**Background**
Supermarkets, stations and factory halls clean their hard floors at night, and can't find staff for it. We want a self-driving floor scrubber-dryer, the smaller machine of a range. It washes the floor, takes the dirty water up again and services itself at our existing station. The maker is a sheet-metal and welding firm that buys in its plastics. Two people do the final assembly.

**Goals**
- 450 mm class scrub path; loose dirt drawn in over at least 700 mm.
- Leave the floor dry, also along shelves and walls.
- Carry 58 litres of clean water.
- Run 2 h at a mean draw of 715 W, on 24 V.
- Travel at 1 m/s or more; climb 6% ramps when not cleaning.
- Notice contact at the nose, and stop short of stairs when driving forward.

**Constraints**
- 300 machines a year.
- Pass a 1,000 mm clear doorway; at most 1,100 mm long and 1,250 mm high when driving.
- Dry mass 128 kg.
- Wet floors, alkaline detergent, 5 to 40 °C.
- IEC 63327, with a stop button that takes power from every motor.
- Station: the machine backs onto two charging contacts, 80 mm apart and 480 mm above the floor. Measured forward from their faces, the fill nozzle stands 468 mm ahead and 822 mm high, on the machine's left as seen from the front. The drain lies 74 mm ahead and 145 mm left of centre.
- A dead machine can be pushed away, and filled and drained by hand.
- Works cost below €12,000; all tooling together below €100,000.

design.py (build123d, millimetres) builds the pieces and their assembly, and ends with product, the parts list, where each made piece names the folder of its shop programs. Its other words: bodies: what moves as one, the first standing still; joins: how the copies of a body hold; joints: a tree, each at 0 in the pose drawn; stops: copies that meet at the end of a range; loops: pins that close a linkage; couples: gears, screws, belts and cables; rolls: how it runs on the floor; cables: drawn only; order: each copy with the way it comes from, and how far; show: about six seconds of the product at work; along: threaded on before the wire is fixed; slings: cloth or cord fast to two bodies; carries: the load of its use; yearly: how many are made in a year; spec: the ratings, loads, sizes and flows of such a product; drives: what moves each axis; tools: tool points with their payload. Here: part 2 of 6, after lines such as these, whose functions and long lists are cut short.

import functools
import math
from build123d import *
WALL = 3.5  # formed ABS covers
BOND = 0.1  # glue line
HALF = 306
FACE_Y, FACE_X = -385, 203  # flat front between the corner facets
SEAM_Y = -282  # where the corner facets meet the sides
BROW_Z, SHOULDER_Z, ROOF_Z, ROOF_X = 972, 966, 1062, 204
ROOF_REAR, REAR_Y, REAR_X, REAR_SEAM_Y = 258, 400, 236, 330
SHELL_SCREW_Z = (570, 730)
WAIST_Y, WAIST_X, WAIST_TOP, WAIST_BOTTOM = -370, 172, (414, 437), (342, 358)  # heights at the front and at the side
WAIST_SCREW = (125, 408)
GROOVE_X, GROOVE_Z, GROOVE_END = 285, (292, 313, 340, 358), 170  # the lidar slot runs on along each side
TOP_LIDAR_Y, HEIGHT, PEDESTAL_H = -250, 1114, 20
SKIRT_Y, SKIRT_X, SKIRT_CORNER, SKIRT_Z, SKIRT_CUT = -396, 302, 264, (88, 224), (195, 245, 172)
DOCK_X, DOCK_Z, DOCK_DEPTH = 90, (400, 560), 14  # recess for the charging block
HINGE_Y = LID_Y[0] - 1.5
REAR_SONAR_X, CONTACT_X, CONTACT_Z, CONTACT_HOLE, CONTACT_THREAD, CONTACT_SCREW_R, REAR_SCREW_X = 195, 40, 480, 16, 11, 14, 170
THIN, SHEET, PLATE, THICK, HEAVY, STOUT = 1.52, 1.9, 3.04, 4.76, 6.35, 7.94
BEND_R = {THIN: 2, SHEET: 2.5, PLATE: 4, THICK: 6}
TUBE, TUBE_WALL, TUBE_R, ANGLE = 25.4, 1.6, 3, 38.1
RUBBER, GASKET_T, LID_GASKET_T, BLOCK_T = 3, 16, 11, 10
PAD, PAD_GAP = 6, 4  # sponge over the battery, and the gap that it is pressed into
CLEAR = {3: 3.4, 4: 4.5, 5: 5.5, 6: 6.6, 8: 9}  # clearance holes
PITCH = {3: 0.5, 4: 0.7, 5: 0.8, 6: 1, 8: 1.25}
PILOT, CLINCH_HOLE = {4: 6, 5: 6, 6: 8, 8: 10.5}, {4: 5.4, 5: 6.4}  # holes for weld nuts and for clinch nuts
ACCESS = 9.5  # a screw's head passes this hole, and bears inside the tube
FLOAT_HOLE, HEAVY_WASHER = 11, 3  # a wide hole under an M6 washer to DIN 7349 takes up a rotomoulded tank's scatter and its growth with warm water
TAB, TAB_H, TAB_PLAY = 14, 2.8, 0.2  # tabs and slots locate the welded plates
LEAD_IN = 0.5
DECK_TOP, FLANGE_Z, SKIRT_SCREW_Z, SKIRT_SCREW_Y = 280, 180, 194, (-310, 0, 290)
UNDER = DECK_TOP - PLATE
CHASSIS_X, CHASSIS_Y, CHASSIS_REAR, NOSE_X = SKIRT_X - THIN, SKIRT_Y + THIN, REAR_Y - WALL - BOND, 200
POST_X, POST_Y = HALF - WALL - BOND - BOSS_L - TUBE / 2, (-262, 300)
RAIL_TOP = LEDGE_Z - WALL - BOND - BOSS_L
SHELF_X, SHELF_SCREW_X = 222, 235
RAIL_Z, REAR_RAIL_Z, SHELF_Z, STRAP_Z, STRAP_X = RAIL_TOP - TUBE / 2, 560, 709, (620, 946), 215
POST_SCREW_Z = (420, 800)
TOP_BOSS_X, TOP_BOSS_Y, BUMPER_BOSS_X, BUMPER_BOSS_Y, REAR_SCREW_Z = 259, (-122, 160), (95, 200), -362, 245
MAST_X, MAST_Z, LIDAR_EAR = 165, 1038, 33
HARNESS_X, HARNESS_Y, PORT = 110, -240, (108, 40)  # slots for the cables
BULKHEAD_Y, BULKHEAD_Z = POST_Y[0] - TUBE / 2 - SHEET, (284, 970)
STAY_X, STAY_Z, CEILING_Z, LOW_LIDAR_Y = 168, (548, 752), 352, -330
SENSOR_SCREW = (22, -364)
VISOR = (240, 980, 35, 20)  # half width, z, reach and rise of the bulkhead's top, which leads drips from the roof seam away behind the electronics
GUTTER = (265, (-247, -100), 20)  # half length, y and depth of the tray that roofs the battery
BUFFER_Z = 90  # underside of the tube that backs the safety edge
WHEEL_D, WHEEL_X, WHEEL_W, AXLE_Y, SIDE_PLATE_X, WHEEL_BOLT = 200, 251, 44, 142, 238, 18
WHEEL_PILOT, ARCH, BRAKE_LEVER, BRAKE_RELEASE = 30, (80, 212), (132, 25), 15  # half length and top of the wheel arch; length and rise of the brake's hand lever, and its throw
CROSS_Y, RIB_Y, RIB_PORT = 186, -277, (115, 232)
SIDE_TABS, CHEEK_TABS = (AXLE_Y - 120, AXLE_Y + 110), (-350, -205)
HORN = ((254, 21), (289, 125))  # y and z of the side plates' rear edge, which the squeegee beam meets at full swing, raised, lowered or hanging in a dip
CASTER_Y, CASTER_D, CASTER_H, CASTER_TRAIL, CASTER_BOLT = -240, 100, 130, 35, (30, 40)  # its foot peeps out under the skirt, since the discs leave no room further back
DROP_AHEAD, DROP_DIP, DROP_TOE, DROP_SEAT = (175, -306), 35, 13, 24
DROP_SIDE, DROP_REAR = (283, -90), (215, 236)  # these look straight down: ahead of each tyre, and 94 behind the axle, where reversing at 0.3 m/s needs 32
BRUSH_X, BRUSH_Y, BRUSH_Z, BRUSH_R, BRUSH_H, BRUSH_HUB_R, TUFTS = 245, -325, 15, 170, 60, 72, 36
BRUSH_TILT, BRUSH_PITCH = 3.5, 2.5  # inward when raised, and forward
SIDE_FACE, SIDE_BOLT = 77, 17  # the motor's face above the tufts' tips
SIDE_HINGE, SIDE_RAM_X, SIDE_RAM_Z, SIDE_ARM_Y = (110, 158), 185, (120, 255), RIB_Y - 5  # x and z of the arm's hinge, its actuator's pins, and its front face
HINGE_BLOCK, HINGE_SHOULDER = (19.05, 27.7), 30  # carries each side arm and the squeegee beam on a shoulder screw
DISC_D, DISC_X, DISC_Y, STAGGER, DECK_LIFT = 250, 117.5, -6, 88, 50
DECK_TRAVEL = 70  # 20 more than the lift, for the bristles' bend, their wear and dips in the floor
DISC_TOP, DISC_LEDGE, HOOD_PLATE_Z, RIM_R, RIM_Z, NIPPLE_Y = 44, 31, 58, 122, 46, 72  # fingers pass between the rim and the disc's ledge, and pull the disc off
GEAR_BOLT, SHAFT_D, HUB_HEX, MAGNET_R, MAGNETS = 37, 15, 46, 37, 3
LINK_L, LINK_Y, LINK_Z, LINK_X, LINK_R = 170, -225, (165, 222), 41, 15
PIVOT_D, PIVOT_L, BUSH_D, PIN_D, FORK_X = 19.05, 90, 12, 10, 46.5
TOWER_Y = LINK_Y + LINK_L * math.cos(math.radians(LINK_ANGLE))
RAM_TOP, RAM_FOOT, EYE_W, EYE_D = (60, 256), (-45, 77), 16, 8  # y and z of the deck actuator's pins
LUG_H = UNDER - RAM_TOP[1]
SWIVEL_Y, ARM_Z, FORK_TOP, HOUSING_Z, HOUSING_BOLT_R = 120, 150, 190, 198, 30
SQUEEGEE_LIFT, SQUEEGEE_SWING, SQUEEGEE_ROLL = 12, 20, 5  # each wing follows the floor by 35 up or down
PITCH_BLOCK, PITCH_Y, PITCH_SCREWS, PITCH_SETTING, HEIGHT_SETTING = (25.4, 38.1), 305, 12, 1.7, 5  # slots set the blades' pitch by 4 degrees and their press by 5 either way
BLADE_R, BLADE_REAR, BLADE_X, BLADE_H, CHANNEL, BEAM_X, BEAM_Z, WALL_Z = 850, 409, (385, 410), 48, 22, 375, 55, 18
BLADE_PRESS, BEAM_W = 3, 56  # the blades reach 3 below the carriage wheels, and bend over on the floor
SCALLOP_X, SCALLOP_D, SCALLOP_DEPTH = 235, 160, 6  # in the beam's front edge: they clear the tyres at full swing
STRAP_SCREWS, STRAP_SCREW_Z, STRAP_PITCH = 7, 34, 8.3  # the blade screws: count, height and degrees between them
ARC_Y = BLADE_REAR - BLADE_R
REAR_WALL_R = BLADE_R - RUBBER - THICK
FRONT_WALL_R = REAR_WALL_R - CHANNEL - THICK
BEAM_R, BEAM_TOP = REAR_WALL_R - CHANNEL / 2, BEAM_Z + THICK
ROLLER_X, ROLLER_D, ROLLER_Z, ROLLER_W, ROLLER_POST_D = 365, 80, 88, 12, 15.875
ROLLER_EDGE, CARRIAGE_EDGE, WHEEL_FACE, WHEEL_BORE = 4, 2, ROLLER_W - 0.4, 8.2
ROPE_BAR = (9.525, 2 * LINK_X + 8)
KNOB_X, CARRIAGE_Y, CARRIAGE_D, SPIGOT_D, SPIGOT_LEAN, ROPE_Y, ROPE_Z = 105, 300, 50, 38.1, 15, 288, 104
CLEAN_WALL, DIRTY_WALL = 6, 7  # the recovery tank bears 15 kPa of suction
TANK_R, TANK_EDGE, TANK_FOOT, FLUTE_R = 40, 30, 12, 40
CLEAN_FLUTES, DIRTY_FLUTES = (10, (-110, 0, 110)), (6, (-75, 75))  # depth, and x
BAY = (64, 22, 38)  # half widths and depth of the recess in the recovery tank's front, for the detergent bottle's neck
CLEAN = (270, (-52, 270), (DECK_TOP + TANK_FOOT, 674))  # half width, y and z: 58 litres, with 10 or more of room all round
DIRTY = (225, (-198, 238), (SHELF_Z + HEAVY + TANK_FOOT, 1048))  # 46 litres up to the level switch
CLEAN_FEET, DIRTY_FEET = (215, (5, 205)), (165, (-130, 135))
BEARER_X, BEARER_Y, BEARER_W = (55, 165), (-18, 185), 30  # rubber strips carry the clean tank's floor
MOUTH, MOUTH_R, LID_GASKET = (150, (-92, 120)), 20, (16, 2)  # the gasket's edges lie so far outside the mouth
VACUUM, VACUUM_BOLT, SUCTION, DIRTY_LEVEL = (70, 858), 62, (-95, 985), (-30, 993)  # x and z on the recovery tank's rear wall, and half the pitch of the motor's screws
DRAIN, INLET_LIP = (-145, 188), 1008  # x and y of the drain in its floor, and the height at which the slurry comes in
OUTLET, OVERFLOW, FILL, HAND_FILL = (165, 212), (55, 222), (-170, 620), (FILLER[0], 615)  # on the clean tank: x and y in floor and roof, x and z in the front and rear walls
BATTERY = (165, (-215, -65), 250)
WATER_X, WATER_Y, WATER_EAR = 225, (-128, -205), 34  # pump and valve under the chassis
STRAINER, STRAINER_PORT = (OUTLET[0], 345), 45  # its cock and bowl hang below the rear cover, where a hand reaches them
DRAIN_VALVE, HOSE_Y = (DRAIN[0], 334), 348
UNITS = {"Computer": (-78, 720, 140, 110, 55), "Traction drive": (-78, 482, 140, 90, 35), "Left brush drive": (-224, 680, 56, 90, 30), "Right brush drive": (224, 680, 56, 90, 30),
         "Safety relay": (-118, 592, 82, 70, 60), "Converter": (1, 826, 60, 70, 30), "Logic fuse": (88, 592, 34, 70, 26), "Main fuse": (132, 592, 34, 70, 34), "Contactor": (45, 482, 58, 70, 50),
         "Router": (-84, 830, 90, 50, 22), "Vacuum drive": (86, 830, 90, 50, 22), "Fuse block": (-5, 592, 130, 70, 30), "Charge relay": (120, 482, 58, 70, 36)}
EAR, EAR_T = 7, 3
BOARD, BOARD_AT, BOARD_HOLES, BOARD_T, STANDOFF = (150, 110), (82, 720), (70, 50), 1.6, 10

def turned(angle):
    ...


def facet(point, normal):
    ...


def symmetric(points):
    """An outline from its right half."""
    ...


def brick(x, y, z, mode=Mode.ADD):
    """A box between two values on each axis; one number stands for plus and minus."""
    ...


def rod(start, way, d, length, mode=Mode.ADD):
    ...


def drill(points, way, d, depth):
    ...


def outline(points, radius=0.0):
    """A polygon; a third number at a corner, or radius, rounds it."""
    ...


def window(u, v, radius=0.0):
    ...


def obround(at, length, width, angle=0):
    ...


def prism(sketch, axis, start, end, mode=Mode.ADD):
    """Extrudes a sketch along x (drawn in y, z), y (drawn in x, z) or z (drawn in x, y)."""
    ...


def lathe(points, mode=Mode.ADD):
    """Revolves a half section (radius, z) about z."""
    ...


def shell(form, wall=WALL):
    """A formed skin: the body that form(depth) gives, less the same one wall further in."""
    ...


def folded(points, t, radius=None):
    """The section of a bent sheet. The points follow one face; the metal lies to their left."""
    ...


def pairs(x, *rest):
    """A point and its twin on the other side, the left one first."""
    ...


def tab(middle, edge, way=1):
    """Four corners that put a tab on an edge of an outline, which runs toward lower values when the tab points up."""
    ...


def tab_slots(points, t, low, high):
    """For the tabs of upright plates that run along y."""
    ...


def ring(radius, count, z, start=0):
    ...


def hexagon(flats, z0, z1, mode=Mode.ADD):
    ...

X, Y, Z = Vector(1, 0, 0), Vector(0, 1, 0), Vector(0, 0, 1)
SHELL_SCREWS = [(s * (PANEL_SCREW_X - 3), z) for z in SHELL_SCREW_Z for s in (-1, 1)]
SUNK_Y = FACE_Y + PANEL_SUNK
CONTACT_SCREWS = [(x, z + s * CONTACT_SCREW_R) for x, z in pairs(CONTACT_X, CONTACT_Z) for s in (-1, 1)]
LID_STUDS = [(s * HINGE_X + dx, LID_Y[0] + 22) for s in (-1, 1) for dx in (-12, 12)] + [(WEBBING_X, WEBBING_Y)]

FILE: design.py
def tapped(d, mouth, depth, way, place=Location()):
    """A blind thread on the z axis of a place, with the tap drill's run-on and point."""
    core, run = (d - PITCH[d]) / 2, depth + 3 * PITCH[d]
    section = outline([(r, mouth + way * z) for r, z in [(0, 0), (d / 2, 0), (d / 2, depth), (core, depth), (core, run), (0, run + 0.6 * core)]])
    revolve(place * Plane.XZ.location * section.face(), Axis.Z.located(place), mode=Mode.SUBTRACT)


def make_charging_block():
    with BuildPart() as part:
        prism(window(DOCK_X - 10, 40, 10), "z", 0, BLOCK_T)
        drill(pairs(CONTACT_X, 0, 0), Z, 14.3, BLOCK_T)
        drill([(x, z - CONTACT_Z, 0) for x, z in CONTACT_SCREWS], Z, CLEAR[4], BLOCK_T)
    return part.part


CONTACT = [(6.5, -20), (7, -19.5), (7, 0), (19, 0), (19, 11), (18, 12)]  # outside, from the stud's end, which stands clear of the cover and takes the lead's lug metal on metal


def make_charging_contact():
    """Two screws hold it on the block and keep it from turning; they carry no current."""
    with BuildPart() as part:
        lathe([(0, CONTACT[0][1]), *CONTACT, (0, CONTACT[-1][1])])
        tapped(6, CONTACT[0][1], CONTACT_THREAD, 1)
        for s in (-1, 1):
            tapped(4, 0, 7.5, 1, Pos(0, s * CONTACT_SCREW_R))
    return part.part


# ---- Welded chassis and frame
def feet(grid, z):
    return [p for y in grid[1] for p in pairs(grid[0], y, z)]


FLANGE_HOLES = [p for k, p in enumerate(ring(HOUSING_BOLT_R, 6, 0)) if k % 3]  # a driver passes the fork to reach them from below
HOUSING_BOLTS, HOUSING_FLANGE, HOUSING_PILOT = [(x, y + SWIVEL_Y, DECK_TOP) for x, y, _ in FLANGE_HOLES], 8, (40, 7)
LUG_X, GRIP = (EYE_W + PLATE) / 2 + 0.3, FORK_X + THICK
BUMPER_BOSSES = [p for x in BUMPER_BOSS_X for p in pairs(x, BUMPER_BOSS_Y, DECK_TOP)]
BATTERY_Y = sum(BATTERY[1]) / 2
BATTERY_SCREWS = pairs(BATTERY[0] + 22, BATTERY_Y + 45, DECK_TOP)
WATER_UNITS = [STRAINER, *[(WATER_X, y) for y in WATER_Y], (-WATER_X, WATER_Y[0])]
WATER_SCREWS = [(x + s * WATER_EAR, y, UNDER - EAR_T) for x, y in WATER_UNITS for s in (-1, 1)]
DRAIN_SCREWS = [(DRAIN_VALVE[0] + s * WATER_EAR, DRAIN_VALVE[1], DECK_TOP + EAR_T) for s in (-1, 1)]
SPOUT = (100, HOSE_Y, DECK_TOP)
DROPS_DOWN = [Pos(s * x, y, UNDER) * Rot(0, 0, s * turn) for (x, y), turn in ((DROP_SIDE, 90), (DROP_REAR, 0)) for s in (-1, 1)]
DROP_SCREWS = [(place * Pos(p)).position for place in DROPS_DOWN for p in pairs(8, 0, PLATE)]


def make_chassis_plate():
    zone, side_y = BEND_R[PLATE] + PLATE, (-340, REAR_SEAM_Y - 8)
    edge, front, rear = CHASSIS_X - zone, CHASSIS_Y + zone, CHASSIS_REAR - zone
    with BuildPart() as part:
        prism(folded([(CHASSIS_X, FLANGE_Z), (CHASSIS_X, DECK_TOP), (-CHASSIS_X, DECK_TOP), (-CHASSIS_X, FLANGE_Z)], PLATE), "y", *side_y)
        prism(folded([(CHASSIS_REAR, REAR_SCREW_Z - 15), (CHASSIS_REAR, DECK_TOP), (CHASSIS_Y, DECK_TOP), (CHASSIS_Y, FLANGE_Z)], PLATE), "x", -NOSE_X, NOSE_X)
        prism(outline(symmetric([(NOSE_X, front + 3), (SKIRT_CORNER - 12, front + 3), (edge - 3, side_y[0] - 6), (edge - 3, side_y[1] + 3), (NOSE_X + 24, rear - 3), (NOSE_X, rear - 3)])), "z", UNDER, DECK_TOP)
        with BuildSketch() as windows:
            for x, y in pairs(HARNESS_X, HARNESS_Y):
                add(obround((x, y), *PORT))
            add(window((-98, 80), (POST_Y[1] - 22, HOSE_Y + 32), 20))  # lift rope and suction hose
            with Locations(*pairs(*OUTLET), DRAIN_VALVE, (-WATER_X, HARNESS_Y + 25)):
                Circle(18)
            with Locations((0, SWIVEL_Y)):
                Circle(HOUSING_PILOT[0] / 2 + 0.15)
        prism(windows.sketch, "z", UNDER, DECK_TOP, Mode.SUBTRACT)
        for points, d in ((feet(CLEAN_FEET, 0), FLOAT_HOLE), (BUMPER_BOSSES, CLEAR[5]), (DROP_SCREWS, CLEAR[3]), (BATTERY_SCREWS, PILOT[6]), (WATER_SCREWS + DRAIN_SCREWS + HOUSING_BOLTS, PILOT[5]), ([SPOUT], 16.5)):
            drill([(x, y, DECK_TOP) for x, y, _ in points], -Z, d, PLATE)
        for s in (-1, 1):
            drill([(s * CHASSIS_X, y, SKIRT_SCREW_Z) for y in SKIRT_SCREW_Y], -s * X, PILOT[5], PLATE)
        drill([(0, CHASSIS_Y, SKIRT_SCREW_Z)], Y, PILOT[5], PLATE)
        drill(pairs(SIDE_RAM_X - 3, CHASSIS_Y, SIDE_RAM_Z[1]), Y, 16, PLATE)  # for the driver, to the side actuators' pins
        prism(outline([(AXLE_Y - ARCH[0] - 8, FLANGE_Z - 8), (AXLE_Y + ARCH[0] + 8, FLANGE_Z - 8), (AXLE_Y + ARCH[0] - 32, ARCH[1], 30), (AXLE_Y - ARCH[0] + 32, ARCH[1], 30)]), "x", -HALF, HALF, Mode.SUBTRACT)
        for x, tabs, t in ((SIDE_PLATE_X + HEAVY / 2, SIDE_TABS, HEAVY), (FORK_X + THICK / 2, CHEEK_TABS, THICK), (LUG_X, RAM_TOP[:1], PLATE)):
            tab_slots([p for y in tabs for p in pairs(x, y)], t, UNDER, DECK_TOP)
        drill(pairs(REAR_SCREW_X, CHASSIS_REAR, REAR_SCREW_Z), -Y, PILOT[5], PLATE)
    return part.part


WHEEL_BOLTS = [(u * WHEEL_BOLT, v * WHEEL_BOLT) for u in (-1, 1) for v in (-1, 1)]


def make_side_plate():
    """Carries a hub motor, and stops the squeegee's swing short of the tyre; the origin is on the axle."""
    top, (low, high) = UNDER - WHEEL_D / 2, [(y - AXLE_Y, z - WHEEL_D / 2) for y, z in HORN]
    with BuildPart() as part:
        prism(outline([(-150, top), (-150, top - 20, 5), (-40, 55, 20), (-40, -36, 12), (58, -36, 30), (*low, 3), (*high, 20), (130, top - 20), (130, top),
                       *[p for y in SIDE_TABS[::-1] for p in tab(y - AXLE_Y, top)]]), "x", 0, HEAVY)
        prism(outline([(64, -8), (106, -18), (116, 28), (106, top - 35), (64, top - 35)], 12), "x", 0, HEAVY, Mode.SUBTRACT)
        drill([(0, *p) for p in WHEEL_BOLTS], X, CLEAR[8], HEAVY)
        drill([(0, 0, 0)], X, WHEEL_PILOT + 0.3, HEAVY)
    return part.part


def make_cross_member():
    """Braces the side plates. Its gate clears the squeegee arm's swing by 4 degrees."""
    swing = SQUEEGEE_SWING + 4
    gate = (CROSS_Y + PLATE - SWIVEL_Y) * turned(swing) + LINK_X / math.cos(math.radians(swing))
    half = [(SIDE_PLATE_X, UNDER), (SIDE_PLATE_X, 80), (SIDE_PLATE_X - 40, 80, 8), (SIDE_PLATE_X - 90, 125, 15), (gate, 125, 3), (gate, 205, 12)]
    with BuildPart() as part:
        prism(outline(symmetric(half)), "y", 0, PLATE)
        drill(pairs(130, 0, 220), Y, 50, PLATE)
    return part.part


def make_caster_cheek():
    """One side of the caster mount; it also carries the front pins of the deck links, and the tube behind the safety edge."""
    low, front, rear, nose, seat = CASTER_H + STOUT, CASTER_Y - 52, CASTER_Y + 52, CHASSIS_Y + PLATE, CHASSIS_Y + TUBE
    with BuildPart() as part:
        prism(outline([(front, low), (rear, low), (rear, UNDER), *[p for y in CHEEK_TABS[::-1] for p in tab(y, UNDER)], (nose + 6, UNDER), (nose, UNDER - 6), (nose, BUFFER_Z + TUBE),
                       (seat, BUFFER_Z + TUBE), (seat, BUFFER_Z + TUBE_R), (seat + 12, BUFFER_Z + TUBE_R)]), "x", 0, THICK)
        prism(outline([(RIB_Y - 20, low + 24), (RIB_Y - 20, UNDER - 22), (nose + 22, UNDER - 22), (nose + 22, low + 4), (nose + 44, low - 4)], 8), "x", 0, THICK, Mode.SUBTRACT)
        drill([(0, LINK_Y, z) for z in LINK_Z], X, PIN_D + 0.25, THICK)
    return part.part


BRUSHES = [Pos(s * BRUSH_X, BRUSH_Y, BRUSH_Z) * Rot(0, -s * BRUSH_TILT, 0) * Rot(BRUSH_PITCH, 0, 0) for s in (-1, 1)]
SIDE_MOTORS = [place * Pos(0, 0, SIDE_FACE) for place in BRUSHES]


def make_caster_rib():
    """Carries the caster's load out to a side flange of the chassis, and holds a side brush's arm and actuator."""
    inner, outer, low = FORK_X + THICK, CHASSIS_X - PLATE, CASTER_H + STOUT
    with BuildPart() as part:
        prism(outline([(inner, low), (outer - 14, low, 10), (outer, FLANGE_Z), (outer, UNDER - 6), (outer - 6, UNDER), (inner, UNDER)]), "y", -PLATE / 2, PLATE / 2)
        prism(obround(RIB_PORT, *PORT), "y", -PLATE, PLATE, Mode.SUBTRACT)
        for x, z, d in ((*SIDE_HINGE, 8.1), (SIDE_RAM_X, SIDE_RAM_Z[1], PILOT[6])):
            drill([(x, -PLATE, z)], Y, d, 2 * PLATE)
    return part.part


CASTER_BOLTS = [(u * CASTER_BOLT[0], v * CASTER_BOLT[1]) for u in (-1, 1) for v in (-1, 1)]


def make_caster_mount():
    with BuildPart() as part:
        prism(window(FORK_X + THICK + 8, 52, 4), "z", 0, STOUT)
        drill([(*p, 0) for p in CASTER_BOLTS], Z, 8, STOUT)
    return part.part


def lug(height, foot, tabbed=True):
    with BuildPart() as part:
        prism(outline([(-foot, -height), *tab(0, -height, -1) * tabbed, (foot, -height), (12, 11, 9), (-12, 11, 9)]), "x", -PLATE / 2, PLATE / 2)
        drill([(-PLATE, 0, 0)], X, EYE_D + 0.25, 2 * PLATE)
    return part.part


def make_chassis_lug():
    return lug(LUG_H, 21)


def make_lift_lug():
    """Its foot is as narrow as the cross rail."""
    return lug(LUG_H, 12, False)


def square_tube(length):
    prism(window(TUBE / 2, TUBE / 2, TUBE_R), "z", 0, length)
    prism(window(TUBE / 2 - TUBE_WALL, TUBE / 2 - TUBE_WALL, TUBE_R - TUBE_WALL), "z", 0, length, Mode.SUBTRACT)


POST_L, CROSS_L = RAIL_TOP - TUBE - DECK_TOP, 2 * POST_X - TUBE


def make_front_post():
    """The bulkhead's bolts bear inside its front wall."""
    centres = [(0, 0, z - DECK_TOP) for z in POST_SCREW_Z]
    with BuildPart() as part:
        square_tube(POST_L)
        drill(centres, -Y, CLEAR[5], TUBE)
        drill(centres, Y, ACCESS, TUBE)
    return part.part


def make_rear_post():
    with BuildPart() as part:
        square_tube(POST_L)
    return part.part


RAIL_Y, RAIL_L = sum(POST_Y) / 2, POST_Y[1] - POST_Y[0] + TUBE


def make_top_rail():
    with BuildPart() as part:
        square_tube(RAIL_L)
    return part.part


def make_cross_rail():
    with BuildPart() as part:
        square_tube(CROSS_L)
    return part.part


SHELF_L = POST_Y[1] - POST_Y[0] - TUBE


def make_shelf_angle():
    """Carries the tank rails. Drilled for both sides."""
    with BuildPart() as part:
        prism(outline([(0, 0), (ANGLE, 0), (ANGLE, THICK), (THICK, THICK), (THICK, ANGLE), (0, ANGLE)]), "z", 0, SHELF_L)
        drill([(SHELF_X + ANGLE - SHELF_SCREW_X, 0, SHELF_L / 2 + s * (y - RAIL_Y)) for y in DIRTY_FEET[1] for s in (-1, 1)], Y, PILOT[6], THICK)
    return part.part


def make_rear_strap():
    foot, crown = POST_Y[1] + TUBE / 2 + PLATE, CHASSIS_REAR
    with BuildPart() as part:
        prism(folded(symmetric([(POST_X + 6, foot), (STRAP_X, foot), (STRAP_X, crown)]), PLATE), "z", -14, 14)
        drill(pairs(REAR_SCREW_X, crown, 0), -Y, PILOT[5], PLATE)
    return part.part


LID_PLATE_Z = ROOF_Z - WALL - BOND - PLATE
HINGE_SCREWS = [(x, HINGE_Y - 22, MAST_Z + EAR_T) for x, _ in LID_STUDS[:4]]


def make_mast():
    """Carries the top lidar and the lid's hinges."""
    with BuildPart() as part:
        prism(folded(symmetric([(MAST_X + 35, RAIL_TOP + PLATE), (MAST_X, RAIL_TOP + PLATE), (MAST_X, MAST_Z)]), PLATE), "y", POST_Y[0] - 8, HINGE_Y + 9)
        drill([(x, y, MAST_Z) for x, y, _ in HINGE_SCREWS + pairs(LIDAR_EAR, TOP_LIDAR_Y, 0)], -Z, PILOT[4], PLATE)
        drill([(0, TOP_LIDAR_Y + 10, MAST_Z)], -Z, 14, PLATE)
    return part.part


def make_battery_tray():
    front, rear = BATTERY[1]
    with BuildPart() as part:
        prism(folded([(front - SHEET - 3, 18), (front - SHEET - 3, 0), (rear + SHEET + 3, 0), (rear + SHEET + 3, 18)], SHEET), "x", 10 - BATTERY[0], BATTERY[0] - 10)
    return part.part


def make_battery_strap():
    side, top = BATTERY[0] + SHEET + 3, BATTERY[2] + PAD_GAP + 2 * SHEET
    with BuildPart() as part:
        prism(folded(symmetric([(BATTERY_SCREWS[1][0] + 12, SHEET), (side, SHEET), (side, top)]), SHEET), "y", -20, 20)
        drill(pairs(BATTERY_SCREWS[1][0], 0, 0), Z, CLEAR[6], SHEET)
    return part.part


def make_tank_rail():
    """A flat bar under the recovery tank, whose feet stand close to the shelf angles."""
    with BuildPart() as part:
        prism(window(SHELF_SCREW_X + 9.5, 22, 4), "z", 0, HEAVY)
        drill(pairs(SHELF_SCREW_X, 0, 0), Z, CLEAR[6], HEAVY)
        drill(pairs(DIRTY_FEET[0], 0, 0), Z, FLOAT_HOLE, HEAVY)
    return part.part


def make_drip_tray():
    """Hangs under the shelf angles. What is spilt in front of the recovery tank runs off its ends, 100 clear of the battery."""
    half, (front, rear), depth = GUTTER
    with BuildPart() as part:
        prism(folded([(front, 0), (front, -depth), (rear, -depth), (rear, 0)], THIN), "x", -half, half)
    return part.part


def make_tank_bearer():
    with BuildPart() as part:
        prism(window(BEARER_W / 2, BEARER_Y, 4), "z", 0, TANK_FOOT)
    return part.part


def make_side_bracket():
    """Holds a side brush motor on its arm, tipped forward; the origin is on the motor's face."""
    lean = turned(BRUSH_PITCH)
    back = (SIDE_ARM_Y - BRUSH_Y) * math.hypot(1, lean) + (SIDE_FACE - THICK) * lean
    with BuildPart() as part:
        prism(folded([(-32, -THICK), (back, -THICK), (back + 50 * lean, 50 - THICK)], THICK), "x", -35, 35)
        drill([(u * SIDE_BOLT, v * SIDE_BOLT, 0) for u in (-1, 1) for v in (-1, 1)], -Z, CLEAR[5], THICK)
        drill([(0, 0, 0)], -Z, 22.3, THICK)
    return part.part


def make_side_arm():
    """Swings a side brush down and inward onto the floor."""
    (x, z), tip = SIDE_HINGE, BRUSH_X + 36
    with BuildPart() as part:
        prism(outline([(x - 18, z - 18, 8), (SIDE_RAM_X - 10, SIDE_RAM_Z[0] - 15, 20), (tip, SIDE_RAM_Z[0] - 15, 5), (tip, z - 8, 5), (SIDE_RAM_X, z), (x + 18, z + 18, 20), (x - 18, z + 18, 8)]), "y", -PLATE / 2, PLATE / 2)
        prism(Pos(x, z) * window(*[(HINGE_BLOCK[0] + TAB_PLAY) / 2] * 2), "y", -PLATE, PLATE, Mode.SUBTRACT)
        drill([(SIDE_RAM_X, -PLATE, SIDE_RAM_Z[0])], Y, 6, 2 * PLATE)
    return part.part


def bush_seat(length):
    """A bore 12 H7 along z with a lead-in at each mouth, for two flanged polymer bushes."""
    half = [(0, length / 2), (BUSH_D / 2 + LEAD_IN, length / 2), (BUSH_D / 2, length / 2 - LEAD_IN)]
    lathe([*half, *[(r, -z) for r, z in reversed(half)]], Mode.SUBTRACT)


def make_hinge_block():
    side, length = HINGE_BLOCK
    with BuildPart() as part:
        Box(side, side, length)
        bush_seat(length)
    return part.part


# ---- Electronics frame, spot-welded and bolted to the front posts
UNIT_HOLES = [(x, BULKHEAD_Y, z + s * (h / 2 + EAR)) for x, z, _, h, _ in UNITS.values() for s in (-1, 1)]
STANDOFFS = [(BOARD_AT[0] + u * BOARD_HOLES[0], BULKHEAD_Y + SHEET, BOARD_AT[1] + v * BOARD_HOLES[1]) for u in (-1, 1) for v in (-1, 1)]
BULKHEAD_BOLTS = [p for z in POST_SCREW_Z for p in pairs(POST_X, BULKHEAD_Y, z)]
PORTS = [(p, 0) for p in pairs(HARNESS_X, 397)] + [(p, 90) for z in (560, 800) for p in pairs(205, z)]


def make_bulkhead():
    with BuildPart() as part:
        prism(window(GROOVE_X - WALL - 3, BULKHEAD_Z, 5), "y", BULKHEAD_Y, BULKHEAD_Y + SHEET)
        half, knee, reach, rise = VISOR
        prism(folded([(BULKHEAD_Y + SHEET, BULKHEAD_Z[1] - 5), (BULKHEAD_Y + SHEET, knee), (BULKHEAD_Y + SHEET - reach, knee + rise)], SHEET), "x", -half, half)
        with BuildSketch() as ports:
            for centre, angle in PORTS:
                add(obround(centre, *PORT, angle))
        prism(ports.sketch, "y", BULKHEAD_Y, BULKHEAD_Y + SHEET, Mode.SUBTRACT)
        for points, d in ((UNIT_HOLES, CLINCH_HOLE[4]), (STANDOFFS, 4.2), (BULKHEAD_BOLTS, CLINCH_HOLE[5])):
            drill([(x, BULKHEAD_Y, z) for x, _, z in points], Y, d, SHEET)
    return part.part


def make_stay():
    """Stands the front shell off the bulkhead; the origin is on the bulkhead, level with its middle."""
    depth, half = BULKHEAD_Y - (SUNK_Y + WALL), (STAY_Z[1] - STAY_Z[0]) / 2
    with BuildPart() as part:
        prism(folded([(22, 0), (0, 0), (0, -depth), (27, -depth)], SHEET), "z", -half, half)
        prism(window((-depth + 25, -25), 55, 15), "x", -5, 5, Mode.SUBTRACT)
        drill([(SHELL_SCREWS[1][0] - STAY_X, -depth, z - sum(STAY_Z) / 2) for z in SHELL_SCREW_Z], Y, CLINCH_HOLE[4], SHEET)
    return part.part


def make_slot_ceiling():
    """Roofs the lidar slot and carries the low lidar and the waist band."""
    front = WAIST_Y + WALL
    with BuildPart() as part:
        prism(folded([(front, WAIST_SCREW[1] + 10), (front, CEILING_Z), (BULKHEAD_Y, CEILING_Z), (BULKHEAD_Y, CEILING_Z + 20)], SHEET), "x", -150, 150)
        prism(outline(symmetric([(150, front + 7), (FACE_X - 3, front + 7), (POST_X + 5, SEAM_Y - 10), (POST_X + 5, BULKHEAD_Y - 7)])), "z", CEILING_Z, CEILING_Z + SHEET)
        prism(window(40, (front - 1, front + 3), 0), "z", CEILING_Z + 22, CEILING_Z + 80, Mode.SUBTRACT)
        for s in (-1, 1):  # the front drop sensors look through these notches
            prism(window((s * (DROP_AHEAD[0] - 8), s * (DROP_AHEAD[0] + 30)), (front, DROP_AHEAD[1] - 22), 3), "z", CEILING_Z, CEILING_Z + SHEET, Mode.SUBTRACT)
        drill([(0, LOW_LIDAR_Y, CEILING_Z)], Z, 58.6, SHEET)
        drill(pairs(LIDAR_EAR + 5, LOW_LIDAR_Y, CEILING_Z), Z, CLINCH_HOLE[4], SHEET)
        drill(pairs(WAIST_SCREW[0], front, WAIST_SCREW[1]), Y, CLINCH_HOLE[4], SHEET)
    return part.part


def make_sensor_bracket():
    """The light bar hangs under one, the upper camera under the other; z = 0 is its underside. The slots let them be centred in their windows."""
    with BuildPart() as part:
        prism(folded([(SENSOR_SCREW[1] - 9, 0), (BULKHEAD_Y, 0), (BULKHEAD_Y, 22)], SHEET), "x", -45, 45)
        for centre in pairs(*SENSOR_SCREW):
            prism(obround(centre, CLEAR[4] + 3, CLEAR[4]), "z", 0, SHEET, Mode.SUBTRACT)
    return part.part


DROP_LEG = Vector(0, -math.sin(math.radians(DROP_DIP)), math.cos(math.radians(DROP_DIP)))
DROP_FACE = Plane(DROP_LEG * DROP_SEAT, x_dir=-X, z_dir=DROP_LEG.cross(X))  # the sensor looks along -z


def make_drop_bracket():
    """Stands on the slot's ceiling and aims a drop sensor at the floor ahead."""
    with BuildPart() as part:
        prism(folded([tuple(DROP_LEG * (DROP_SEAT + 9))[1:], (0, 0), (18, 0)], SHEET), "x", -15, 15)
        drill([DROP_FACE.from_local_coords(p) for p in pairs(8, 0, 0)], DROP_FACE.z_dir, CLEAR[3], SHEET)
    return part.part


def make_io_board():
    with BuildPart() as part:
        brick(BOARD[0] / 2, BOARD[1] / 2, (0, BOARD_T))
        drill([(u * BOARD_HOLES[0], v * BOARD_HOLES[1], 0) for u in (-1, 1) for v in (-1, 1)], Z, 3.2, BOARD_T)
    return part.part


# ---- Tanks
def tank_form(size, depth=0.0):
    """A rounded box with flutes that stiffen its walls. The recovery tank's rear wall carries fittings, and stays flat. The flutes in a floor end short of the rear wall, so that it drains."""
    half, (front, rear), (low, high) = size
    deep, ribs = CLEAN_FLUTES if size == CLEAN else DIRTY_FLUTES
    bay = symmetric([(BAY[1], front + BAY[2]), (BAY[0], front)]) if size == DIRTY else []
    off, d = FLUTE_R - deep, 2 * (FLUTE_R + depth)
    with BuildPart() as form:
        with BuildSketch(mode=Mode.PRIVATE) as plan:
            add(outline([*bay[:2], (half, front), (half, rear), (-half, rear), (-half, front), *bay[2:]], TANK_R))
            if depth:
                offset(amount=-depth)
        prism(plan.sketch, "z", low + depth, high - depth)
        fillet(form.edges().filter_by(Plane.XY), TANK_EDGE - depth)
        drill([p for k in (1, 2) for p in pairs(half + off, front + (rear - front) * k / 3, low)], Z, d, high - low)
        if size == CLEAN:
            drill([(x, y, low) for x in ribs for y in (front - off, rear + off)], Z, d, high - low)
        drill([(-half, (front + rear) / 2 if size == CLEAN else MOUTH[1][1] + 50, high + off)], X, d, 2 * half)
        flute = outline([(0, 0), (d / 2, 0), (d / 2, DRAIN[1] - front + depth, d / 2 - 1), (0, DRAIN[1] - front + depth)])
        with Locations([facet((x, front, low - off), Y) for x in ribs]):
            add(revolve(Plane.XZ * flute.face(), Axis.Z, mode=Mode.PRIVATE), mode=Mode.SUBTRACT)
    return form.part


CLEAN_PORTS = [((*OUTLET, CLEAN[2][0]), Z, 14), ((FILL[0], CLEAN[1][0], FILL[1]), Y, 14), ((*OVERFLOW, CLEAN[2][1]), -Z, 14), ((-OUTLET[0], OUTLET[1], CLEAN[2][0]), Z, 16),
               ((HAND_FILL[0], CLEAN[1][1], HAND_FILL[1]), -Y, 34)]  # outlet, fill, overflow, level, hand filler
DIRTY_PORTS = [((x, DIRTY[1][1], z), -Y, d) for (x, z), d in ((VACUUM, 40), (SUCTION, 40), (DIRTY_LEVEL, 16))] + [((*DRAIN, DIRTY[2][0]), Z, 25)]


def tank(size, wall, ports):
    shell(functools.partial(tank_form, size), wall)
    for point, way, d in ports:
        drill([point], way, d, wall + 2)


def make_clean_tank():
    with BuildPart() as part:
        tank(CLEAN, CLEAN_WALL, CLEAN_PORTS)
    return part.part


def tank_mouth():
    return window(*MOUTH, MOUTH_R)


def make_recovery_tank():
    with BuildPart() as part:
        tank(DIRTY, DIRTY_WALL, DIRTY_PORTS)
        prism(tank_mouth(), "z", DIRTY[2][1] - 10, DIRTY[2][1], Mode.SUBTRACT)
    return part.part


def make_vacuum_gasket():
    """Foam, squeezed 25% between the tank and the vacuum motor."""
    with BuildPart() as part:
        lathe([(24, 0), (48, 0), (48, GASKET_T), (24, GASKET_T)])
    return part.part


# ---- Scrub deck
DISCS = [(-DISC_X, DISC_Y + STAGGER / 2), (DISC_X, DISC_Y - STAGGER / 2)]
DECK_SPAN, DECK_TURN = math.dist(*DISCS), -math.degrees(math.atan2(STAGGER, 2 * DISC_X))
HOOD_TOP = HOOD_PLATE_Z + PLATE
GEAR_BOLTS = [(u * GEAR_BOLT, v * GEAR_BOLT) for u in (-1, 1) for v in (-1, 1)]
NIPPLES = [(x, y - NIPPLE_Y, HOOD_TOP) for x, y in DISCS]


def make_deck_plate():
    with BuildPart() as part:
        prism(obround((0, DISC_Y), DECK_SPAN + 2 * (RIM_R + 7), 2 * (RIM_R + 7), DECK_TURN), "z", HOOD_PLATE_Z, HOOD_TOP)
        for x, y in DISCS:
            drill([(x, y, HOOD_TOP)], -Z, 40.3, PLATE)
            drill([(x + u, y + v, HOOD_TOP) for u, v in GEAR_BOLTS], -Z, CLEAR[6], PLATE)
        drill(NIPPLES, -Z, CLEAR[8], PLATE)
        tab_slots(pairs(FORK_X + THICK / 2, TOWER_Y), THICK, HOOD_PLATE_Z, HOOD_TOP)
        tab_slots(pairs(LUG_X, RAM_FOOT[0]), PLATE, HOOD_PLATE_Z, HOOD_TOP)
    return part.part


def hoop(radius, t, low, high, gap=1.0):
    """A strip rolled round both discs; its ends meet in the middle of one straight."""
    prism(obround((0, 0), DECK_SPAN + 2 * (radius + t), 2 * (radius + t)), "z", low, high)
    prism(obround((0, 0), DECK_SPAN + 2 * radius, 2 * radius), "z", low, high, Mode.SUBTRACT)
    if gap:
        brick(gap / 2, (0, 2 * radius), (low, high), Mode.SUBTRACT)


def make_deck_rim():
    with BuildPart() as part:
        hoop(RIM_R, THIN, RIM_Z, HOOD_PLATE_Z)
    return part.part


def make_splash_skirt():
    """Slit at each end into a flap, behind which the fingers reach the disc."""
    radius, low = RIM_R + THIN - 0.1, 14
    with BuildPart() as part:
        hoop(radius, RUBBER, low, HOOD_PLATE_Z - 1)
        with Locations([Pos(s * DECK_SPAN / 2, 0, low) * Rot(0, 0, 90 - 90 * s + turn) * Pos(radius, 0) for s in (-1, 1) for turn in (-18, 18)]):
            Box(4 * RUBBER, RUBBER, 2 * (RIM_Z - low), mode=Mode.SUBTRACT)
    return part.part


def make_deck_cheek():
    pins = [z + DECK_TRAVEL / 2 - DECK_LIFT for z in LINK_Z]
    with BuildPart() as part:
        prism(outline([(TOWER_Y - 35, HOOD_TOP), *tab(TOWER_Y, HOOD_TOP, -1), (TOWER_Y + 28, HOOD_TOP), (TOWER_Y + 15, pins[1] + 15, 12), (TOWER_Y - 15, pins[1] + 15, 12)]), "x", 0, THICK)
        drill([(0, TOWER_Y, z) for z in pins], X, PIN_D + 0.25, THICK)
    return part.part


def make_deck_lug():
    return lug(RAM_FOOT[1] - HOOD_TOP, 18)


def make_link_plate():
    with BuildPart() as part:
        prism(obround((LINK_L / 2, 0), LINK_L + 2 * LINK_R, 2 * LINK_R), "x", -PLATE / 2, PLATE / 2)
        drill([(-PLATE, y, 0) for y in (0, LINK_L)], X, PIVOT_D + 0.2, 2 * PLATE)
    return part.part


def make_pivot_tube():
    with BuildPart() as part:
        Cylinder(PIVOT_D / 2, PIVOT_L)
        bush_seat(PIVOT_L)
    return part.part


HUB_Z, HUB_SEAT, HUB_FLANGE, HUB_TOP, HUB_R = 26, 34, 51, 55, 45.5
HUB_NOSE = [(18, HUB_Z), (27, HUB_Z + 7), (HUB_R, HUB_Z + 7)]  # the cone centres a disc that is offered up to 8 aside
HUB_OUT = [(15.5, HUB_TOP), (16, HUB_TOP - 0.5), (16, HUB_FLANGE), (HUB_R - 0.5, HUB_FLANGE), (HUB_R, HUB_FLANGE - 0.5)]
HUB_IN = [(SHAFT_D / 2 + 0.5, HUB_TOP), (SHAFT_D / 2, HUB_TOP - 0.5), (SHAFT_D / 2, HUB_SEAT), (13, HUB_SEAT), (13, HUB_Z)]
MAGNET, MAGNET_SEATS, KEYWAY = (12.1, 4), ring(MAGNET_R, MAGNETS, DISC_TOP, 30), (5, SHAFT_D / 2 + 2.3)


def hub_hexagon():
    return outline([p[:2] for p in ring(HUB_HEX / math.sqrt(3), 6, 0)], 2)

def make_brush_hub():
    """The hexagon drives the disc and three magnets hold it up. Keyway 5 wide to DIN 6885."""
    with BuildPart() as part:
        lathe([*HUB_OUT, *HUB_NOSE[::-1], *HUB_IN[::-1]])
        with BuildSketch(Plane.XY.offset(HUB_Z)):
            Circle(HUB_R + 1)
            add(hub_hexagon(), mode=Mode.SUBTRACT)
        extrude(amount=DISC_TOP - HUB_Z, mode=Mode.SUBTRACT)
        drill(MAGNET_SEATS, Z, *MAGNET)
        brick((0, KEYWAY[1]), KEYWAY[0] / 2, (HUB_SEAT, HUB_TOP), Mode.SUBTRACT)
    return part.part


# ---- Squeegee
HOUSING_H = UNDER - HOUSING_Z
UPPER_SEAT = HOUSING_H - 20
HOUSING_TOP = HOUSING_H + HOUSING_PILOT[1]
HOUSING_OUT = [(21.5, 0), (22, 0.5), (22, HOUSING_H - HOUSING_FLANGE), (38, HOUSING_H - HOUSING_FLANGE), (38, HOUSING_H)]
HOUSING_SPIGOT = [(HOUSING_PILOT[0] / 2 - 1, HOUSING_TOP), (HOUSING_PILOT[0] / 2, HOUSING_TOP - 1), (HOUSING_PILOT[0] / 2, HOUSING_H)]
SEAT_R = 15.99
HOUSING_IN = [(SEAT_R + 0.5, HOUSING_TOP), (SEAT_R, HOUSING_TOP - 0.5), (SEAT_R, UPPER_SEAT), (14, UPPER_SEAT), (14, 9), (SEAT_R, 9), (SEAT_R, 0.5), (SEAT_R + 0.5, 0)]


def make_swivel_housing():
    """Two seats 32 N7 for 6002 bearings. Its pilot stands proud of the chassis, so that spilt water stays out."""
    with BuildPart() as part:
        lathe([*HOUSING_OUT, *HOUSING_SPIGOT[::-1], *HOUSING_IN])
        drill([(x, y, HOUSING_H) for x, y, _ in FLANGE_HOLES], -Z, CLEAR[5], HOUSING_FLANGE)
    return part.part


SPACER = (19, 15.5, UPPER_SEAT - 9)


def make_bearing_spacer():
    """Stands between the inner rings, so that the end screw clamps them without loading the balls."""
    with BuildPart() as part:
        rod((0, 0, 0), Z, SPACER[0], SPACER[2])
        drill([(0, 0, 0)], Z, *SPACER[1:])
    return part.part


SPINDLE_TOP, SPINDLE_THREAD = HOUSING_Z - FORK_TOP + UPPER_SEAT + 8.5, 16
JOURNAL_R = 7.49
SPINDLE = [(7, SPINDLE_TOP), (JOURNAL_R, SPINDLE_TOP - 0.5), (JOURNAL_R, HOUSING_Z - FORK_TOP), (10, HOUSING_Z - FORK_TOP), (10, 0)]


def make_swivel_spindle():
    """Welded on the fork. A sliding fit in two 6002 bearings, whose inner rings the end screw clamps against its shoulder."""
    with BuildPart() as part:
        lathe([(0, SPINDLE_TOP), *SPINDLE, (0, 0)])
        tapped(6, SPINDLE_TOP, SPINDLE_THREAD, -1)
    return part.part


def make_swivel_fork():
    """The origin is on the lift hinge."""
    side, top = FORK_X + THICK, FORK_TOP - ARM_Z
    with BuildPart() as part:
        prism(folded(symmetric([(side, -16), (side, top)]), THICK), "y", -20, 20)
        fillet(part.edges().filter_by(Axis.X).group_by(Axis.Z)[0], 12)
        drill([(-side, 0, 0)], X, PIN_D + 0.25, 2 * side)
    return part.part


MOUNT_TOP, MOUNT_Y = BEAM_TOP + THICK, (PITCH_Y + 16, BLADE_REAR + 2)
ROLL_Y, ROLL_Z, ARM_GAP = PITCH_Y + PITCH_BLOCK[0] / 2, MOUNT_TOP + HINGE_BLOCK[0] / 2, 2 * (LINK_X - THICK)
ROLL_STOP = ROLL_Z + LINK_X * turned(SQUEEGEE_ROLL) - HINGE_BLOCK[0] / 2 * math.hypot(1, turned(SQUEEGEE_ROLL))  # the mount plate meets the arm plates' tails


def make_arm_plate():
    axle, tail = CARRIAGE_D / 2, MOUNT_Y[0] + 20
    with BuildPart() as part:
        prism(outline([(SWIVEL_Y - 15, ARM_Z - 15, 14), (CROSS_Y + 20, ARM_Z - 22, 30), (CARRIAGE_Y - 22, 75, 30), (CARRIAGE_Y - 14, axle - 15, 10), (CARRIAGE_Y + 14, axle - 15, 10), (ROLL_Y - 1, ROLL_STOP, 3),
                       (tail, ROLL_STOP), (tail, ROLL_STOP + 16, 6), (CARRIAGE_Y, 120, 40), (CROSS_Y + 30, ARM_Z + 10, 40), (SWIVEL_Y - 15, ARM_Z + 15, 14)]), "x", -THICK / 2, THICK / 2)
        for y, z, d in ((SWIVEL_Y, ARM_Z, PIVOT_D + 0.2), (PITCH_Y, ROLL_Z - PITCH_SCREWS, CLEAR[6]), (ROPE_Y, ROPE_Z, ROPE_BAR[0] + 0.2)):
            drill([(-THICK, y, z)], X, d, 2 * THICK)
        for centre, setting, angle in (((PITCH_Y, ROLL_Z + PITCH_SCREWS), PITCH_SETTING, 0), ((CARRIAGE_Y, axle), HEIGHT_SETTING, 90)):
            prism(obround(centre, CLEAR[6] + 2 * setting, CLEAR[6], angle), "x", -THICK, THICK, Mode.SUBTRACT)
    return part.part


def make_pitch_block():
    """Clamped between the arm plates; the beam rolls on a shoulder screw in its middle. z runs across the machine, y up."""
    with BuildPart() as part:
        Box(*PITCH_BLOCK, ARM_GAP)
        drill([(-PITCH_BLOCK[0], 0, 0)], X, 8, 2 * PITCH_BLOCK[0])
        for s in (-1, 1):
            for y in (-PITCH_SCREWS, PITCH_SCREWS):
                tapped(6, s * ARM_GAP / 2, 12, -s, Pos(0, y))
    return part.part


def make_rope_bar():
    with BuildPart() as part:
        rod((0, 0, -ROPE_BAR[1] / 2), Z, *ROPE_BAR)
    return part.part


def on_arc(x, radius=BEAM_R):
    return ARC_Y + math.sqrt(radius ** 2 - x ** 2)


KNOBS = pairs(KNOB_X, on_arc(KNOB_X), MOUNT_TOP)


def make_mount_plate():
    """Two star knobs clamp the beam under it, in open slots that let it break away in a crash; the notch clears the spigot."""
    front, rear = MOUNT_Y
    half = [(LINK_X + 8, front, 5), (KNOB_X + 22, KNOBS[0][1] - 18, 8), (KNOB_X + 22, rear - 6, 6), (28, rear, 3), (28, front + 31, 14)]
    with BuildPart() as part:
        prism(outline(symmetric(half)), "z", BEAM_TOP, MOUNT_TOP)
        for x, y, _ in KNOBS:
            prism(obround((x, y + 20), 40 + CLEAR[8], CLEAR[8], 90), "z", BEAM_TOP, MOUNT_TOP, Mode.SUBTRACT)
    return part.part


def sector(radius, t, half_angle, low, high):
    """A rolled strip about the squeegee's centre of curvature."""
    revolve(Pos(0, ARC_Y) * Rot(0, 0, 90 - half_angle) * Plane.XZ.location * window((radius, radius + t), (low, high)).face(), Axis((0, ARC_Y, 0), Z), 2 * half_angle)


def reach(x, radius):
    return math.degrees(math.asin(x / radius))


def radial(angle, radius, z):
    """A place on the squeegee's arc; its z points outward."""
    way = Vector(math.sin(math.radians(angle)), math.cos(math.radians(angle)))
    return Plane(Vector(0, ARC_Y, z) + way * radius, x_dir=Z, z_dir=way)


STRAP_ANGLES = [(k - (STRAP_SCREWS - 1) / 2) * STRAP_PITCH for k in range(STRAP_SCREWS)]
NOTCH_ANGLES = [(k - 3.5) * 5 for k in range(8)]
BEAM_ANGLE = reach(BEAM_X, BEAM_R)
BLADE_EDGES, STRAP_EDGES = (-BLADE_PRESS, BLADE_H), (STRAP_SCREW_Z - 11, STRAP_SCREW_Z + 11)
STRIPS = {"front wall": (FRONT_WALL_R, THICK, BEAM_ANGLE, (WALL_Z, BEAM_Z), 4), "rear wall": (REAR_WALL_R, THICK, BEAM_ANGLE, (WALL_Z, BEAM_Z), 4),
          "front blade": (FRONT_WALL_R - RUBBER, RUBBER, reach(BLADE_X[0], FRONT_WALL_R), BLADE_EDGES, CLEAR[4]), "rear blade": (BLADE_R - RUBBER, RUBBER, reach(BLADE_X[1], BLADE_R), BLADE_EDGES, CLEAR[4]),
          "front strap": (FRONT_WALL_R - RUBBER - THIN, THIN, BEAM_ANGLE, STRAP_EDGES, CLEAR[4]), "rear strap": (BLADE_R, THIN, BEAM_ANGLE, STRAP_EDGES, CLEAR[4])}  # inner radius, thickness, half angle, edges, holes
NOTCH = (8, 12)  # width, and top above the floor


def strip(name):
    radius, t, half_angle, (low, high), hole = STRIPS[name]
    with BuildPart() as part:
        sector(radius, t, half_angle, low, high)
        for angle in STRAP_ANGLES:
            place = radial(angle, radius - 1, STRAP_SCREW_Z)
            drill([place.origin], place.z_dir, hole, t + 2)
        if name == "front blade":  # notches let the slurry in
            with Locations([radial(angle, radius, 0) for angle in NOTCH_ANGLES]):
                Box(2 * NOTCH[1], NOTCH[0], 4 * t, mode=Mode.SUBTRACT)
    return part.part


def make_front_wall():
    return strip("front wall")


def make_rear_wall():
    return strip("rear wall")


def make_front_blade():
    return strip("front blade")


def make_rear_blade():
    return strip("rear blade")


def make_front_strap():
    return strip("front strap")


def make_rear_blade_strap():
    return strip("rear strap")


def make_beam_plate():
    front = BEAM_R - BEAM_W / 2
    with BuildPart() as part:
        sector(front, BEAM_W, BEAM_ANGLE + 0.5, BEAM_Z, BEAM_TOP)
        drill([radial(s * reach(SCALLOP_X, front), front + SCALLOP_DEPTH - SCALLOP_D / 2, BEAM_Z).origin for s in (-1, 1)], Z, SCALLOP_D, THICK)
        fillet(part.edges().filter_by(Axis.Z), 8)
        prism(obround((0, on_arc(0)), 33, CHANNEL - 1), "z", BEAM_Z, BEAM_TOP, Mode.SUBTRACT)
        drill([(x, y, BEAM_Z) for x, y, _ in KNOBS], Z, PILOT[8], THICK)
    return part.part


def make_channel_end():
    """Shuts an end of the suction channel, so that the air comes in along the floor. x is up, z across the channel."""
    with BuildPart() as part:
        brick((WALL_Z, BEAM_Z), PLATE / 2, CHANNEL / 2 - 0.2)
    return part.part


SPIGOT_L = 55


def make_spigot():
    """Takes a 38 mm suction hose; mitred to lean forward."""
    with BuildPart() as part:
        lathe([(SPIGOT_D / 2 - TUBE_WALL, -20), (SPIGOT_D / 2, -20), (SPIGOT_D / 2, SPIGOT_L), (SPIGOT_D / 2 - TUBE_WALL, SPIGOT_L)])
        split(bisect_by=facet((0, 0, 0), (0, turned(SPIGOT_LEAN), 1)), keep=Keep.TOP)
    return part.part


def make_roller_post():
    with BuildPart() as part:
        rod((0, 0, 0), Z, ROLLER_POST_D, ROLLER_Z - BEAM_TOP)
        tapped(6, ROLLER_Z - BEAM_TOP, 13, -1)
    return part.part


def wheel_profile(d, edge):
    """From one face over the rim to the other."""
    return [(d / 2 - edge, WHEEL_FACE), (d / 2, WHEEL_FACE - edge), (d / 2, edge), (d / 2 - edge, 0)]


def plain_wheel(d, edge):
    with BuildPart() as part:
        lathe([(WHEEL_BORE / 2, WHEEL_FACE), *wheel_profile(d, edge), (WHEEL_BORE / 2, 0)])
    return part.part


def make_bumper_roller():
    return plain_wheel(ROLLER_D, ROLLER_EDGE)


def make_carriage_wheel():
    return plain_wheel(CARRIAGE_D, CARRIAGE_EDGE)


# ---- Standard parts: a screw's origin is under its head, or on top of a sunk one; most others stand on z = 0
CAP = {3: (5.5, 2.5), 4: (7, 3), 5: (8.5, 4), 6: (10, 5), 8: (13, 6)}  # head and key of ISO 4762
BUTTON = {4: (7.6, 2.2, 2.5), 5: (9.5, 2.75, 3)}  # ISO 7380
WELD_NUT = {4: (9, 3.5), 6: (11, 5), 8: (14, 6.5)}  # DIN 929
LOCK_NUT = {4: (7, 3.2, 5)}  # ISO 10511


def shank(d, length):
    return [(0, -length), (d / 2 - 0.5, -length), (d / 2, 0.5 - length)]


def cap_screw(d, length):
    head, key = CAP[d]
    with BuildPart() as part:
        lathe([*shank(d, length), (d / 2, 0), (head / 2, 0), (head / 2, 0.9 * d), (0.45 * head, d), (0, d)])
        hexagon(key, 0.45 * d, d, Mode.SUBTRACT)
    return part.part


def button_screw(d, length):
    head, high, key = BUTTON[d]
    with BuildPart() as part:
        lathe([*shank(d, length), (d / 2, 0), (head / 2, 0), (head / 2, 0.15 * high), (0.42 * head, 0.55 * high), (0.22 * head, high), (0, high)])
        hexagon(key, 0.4 * high, high, Mode.SUBTRACT)
    return part.part


def sunk_screw(length):
    with BuildPart() as part:
        lathe([*shank(4, length), (2, -2.48), (4.48, 0), (0, 0)])
        hexagon(2.5, -1.8, 0, Mode.SUBTRACT)
    return part.part


def clinch_stud(d, length):
    with BuildPart() as part:
        lathe([(0, 0), (d / 2, 0), (d / 2, length - 0.5), (d / 2 - 0.5, length), (0, length)])
    return part.part


def shoulder_screw():
    """ISO 7379, shoulder 8 x 12, thread M6."""
    with BuildPart() as part:
        lathe([*shank(6, ROLLER_W + 11), (3, -ROLLER_W), (4, -ROLLER_W), (4, 0), (6.5, 0), (6.5, 5), (6, 5.5), (0, 5.5)])
        hexagon(4, 2.2, 5.5, Mode.SUBTRACT)
    return part.part


def hinge_screw():
    """ISO 7379, shoulder 10 x 30, thread M8."""
    with BuildPart() as part:
        lathe([*shank(8, HINGE_SHOULDER + 13), (4, -HINGE_SHOULDER), (4.98, -HINGE_SHOULDER), (4.98, 0), (8, 0), (8, 6.5), (7.5, 7), (0, 7)])
        hexagon(5, 2.8, 7, Mode.SUBTRACT)
    return part.part


def wing_screw(d, length):
    """DIN 316."""
    with BuildPart() as part:
        lathe([*shank(d, length), (d / 2, 0), (5.5, 0), (4.5, 6.5), (0, 6.5)])
        prism(outline(symmetric([(4, 1), (14, 6, 2), (11, 13, 2), (3, 6)])), "y", -1.2, 1.2)
    return part.part


def flanged_bush():
    with BuildPart() as part:
        lathe([(PIN_D / 2 + 0.01, -11), (BUSH_D / 2 - 0.4, -11), (BUSH_D / 2 + 0.02, -10), (BUSH_D / 2 + 0.02, 0), (9, 0), (9, 0.4), (8, 1), (PIN_D / 2 + LEAD_IN, 1), (PIN_D / 2 + 0.01, 1 - LEAD_IN)])
    return part.part


def lock_nut(d):
    flats, high, top = LOCK_NUT[d]
    with BuildPart() as part:
        hexagon(flats, 0, high)
        rod((0, 0, high), Z, 0.92 * flats, top - high)
        drill([(0, 0, 0)], Z, d, top)
    return part.part


def sleeve(*steps, bore=0.0):
    """A round part from steps of (diameter, from z, to z)."""
    with BuildPart() as part:
        for d, z0, z1 in steps:
            rod((0, 0, z0), Z, d, z1 - z0)
        if bore:
            drill([(0, 0, -200)], Z, bore, 400)
    return part.part


def clevis_pin(d, grip, groove, clip):
    with BuildPart() as part:
        add(sleeve((d + 4, 0, 3), (d - 0.05, -grip, 0), (groove, -grip - clip - 0.05, -grip), (d - 0.05, -grip - clip - 3, -grip - clip - 0.05)))
        chamfer(part.edges().sort_by(Axis.Z)[0], 1)
    return part.part


def e_clip(groove, outside, t):
    with BuildPart() as part:
        lathe([(groove / 2, 0), (outside / 2, 0), (outside / 2, t), (groove / 2, t)])
        brick((0, outside), 0.42 * groove, (0, t), Mode.SUBTRACT)
    return part.part


def make_key():
    with BuildPart() as part:
        brick((SHAFT_D / 2 - 3, SHAFT_D / 2 + 2), 2.49, (HUB_SEAT + 3, HUB_TOP - 2))
    return part.part


def make_star_knob():
    with BuildPart() as part:
        lathe([*shank(8, 16), (4, 0), (9, 0), (9, 12), (20, 16), (20, 24), (16, 27), (0, 27)])
        drill(ring(23, 7, 10), Z, 12, 20)
    return part.part


def plain_nut(d, flats, high=4):
    with BuildPart() as part:
        hexagon(flats, 0, high)
        drill([(0, 0, 0)], Z, d, high)
    return part.part


def weld_nut(d):
    with BuildPart() as part:
        hexagon(WELD_NUT[d][0], 0, WELD_NUT[d][1])
        rod((0, 0, 0), -Z, PILOT[d] - 0.3, 0.6)
        drill([(0, 0, -1)], Z, d, 10)
    return part.part


def flanged_weld_nut():
    """ISO 21670 M5."""
    with BuildPart() as part:
        rod((0, 0, 0), Z, 15.5, 1)
        hexagon(8, 0, 5)
        drill([(0, 0, 0)], Z, 5, 5)
    return part.part


# ---- Bought drives
WHEEL_IN = WHEEL_X - SIDE_PLATE_X - HEAVY
WHEEL_OUT = WHEEL_IN + WHEEL_W
WHEEL_SEATS = (17, WHEEL_OUT - 9)  # two 6805 bearings


def make_wheel_stator():
    """Pilot, flange, hollow axle, wound stator and brake of a hub motor; z runs out along the axle."""
    pilot = WHEEL_PILOT / 2
    with BuildPart() as part:
        lathe([(6, 0), (8, 0), (8, -HEAVY), (pilot - 1, -HEAVY), (pilot, 1 - HEAVY), (pilot, 0), (34, 0), (34, 1.5), (31, 1.5), (31, 4.7), (34, 4.7), (34, 15),
               (15, 15), (15, 17), (12.5, 17), (12.5, 24), (15, 24), (15, 27), (44, 27), (44, 14), (72, 14), (72, 44), (44, 44), (44, 38), (15, 38), (15, WHEEL_SEATS[1]),
               (12.5, WHEEL_SEATS[1]), (12.5, WHEEL_OUT - 2.5), (0, WHEEL_OUT - 2.5), (0, 20), (6, 20)])
        drill([(*p, 0) for p in WHEEL_BOLTS], Z, 8, 13)
    return part.part
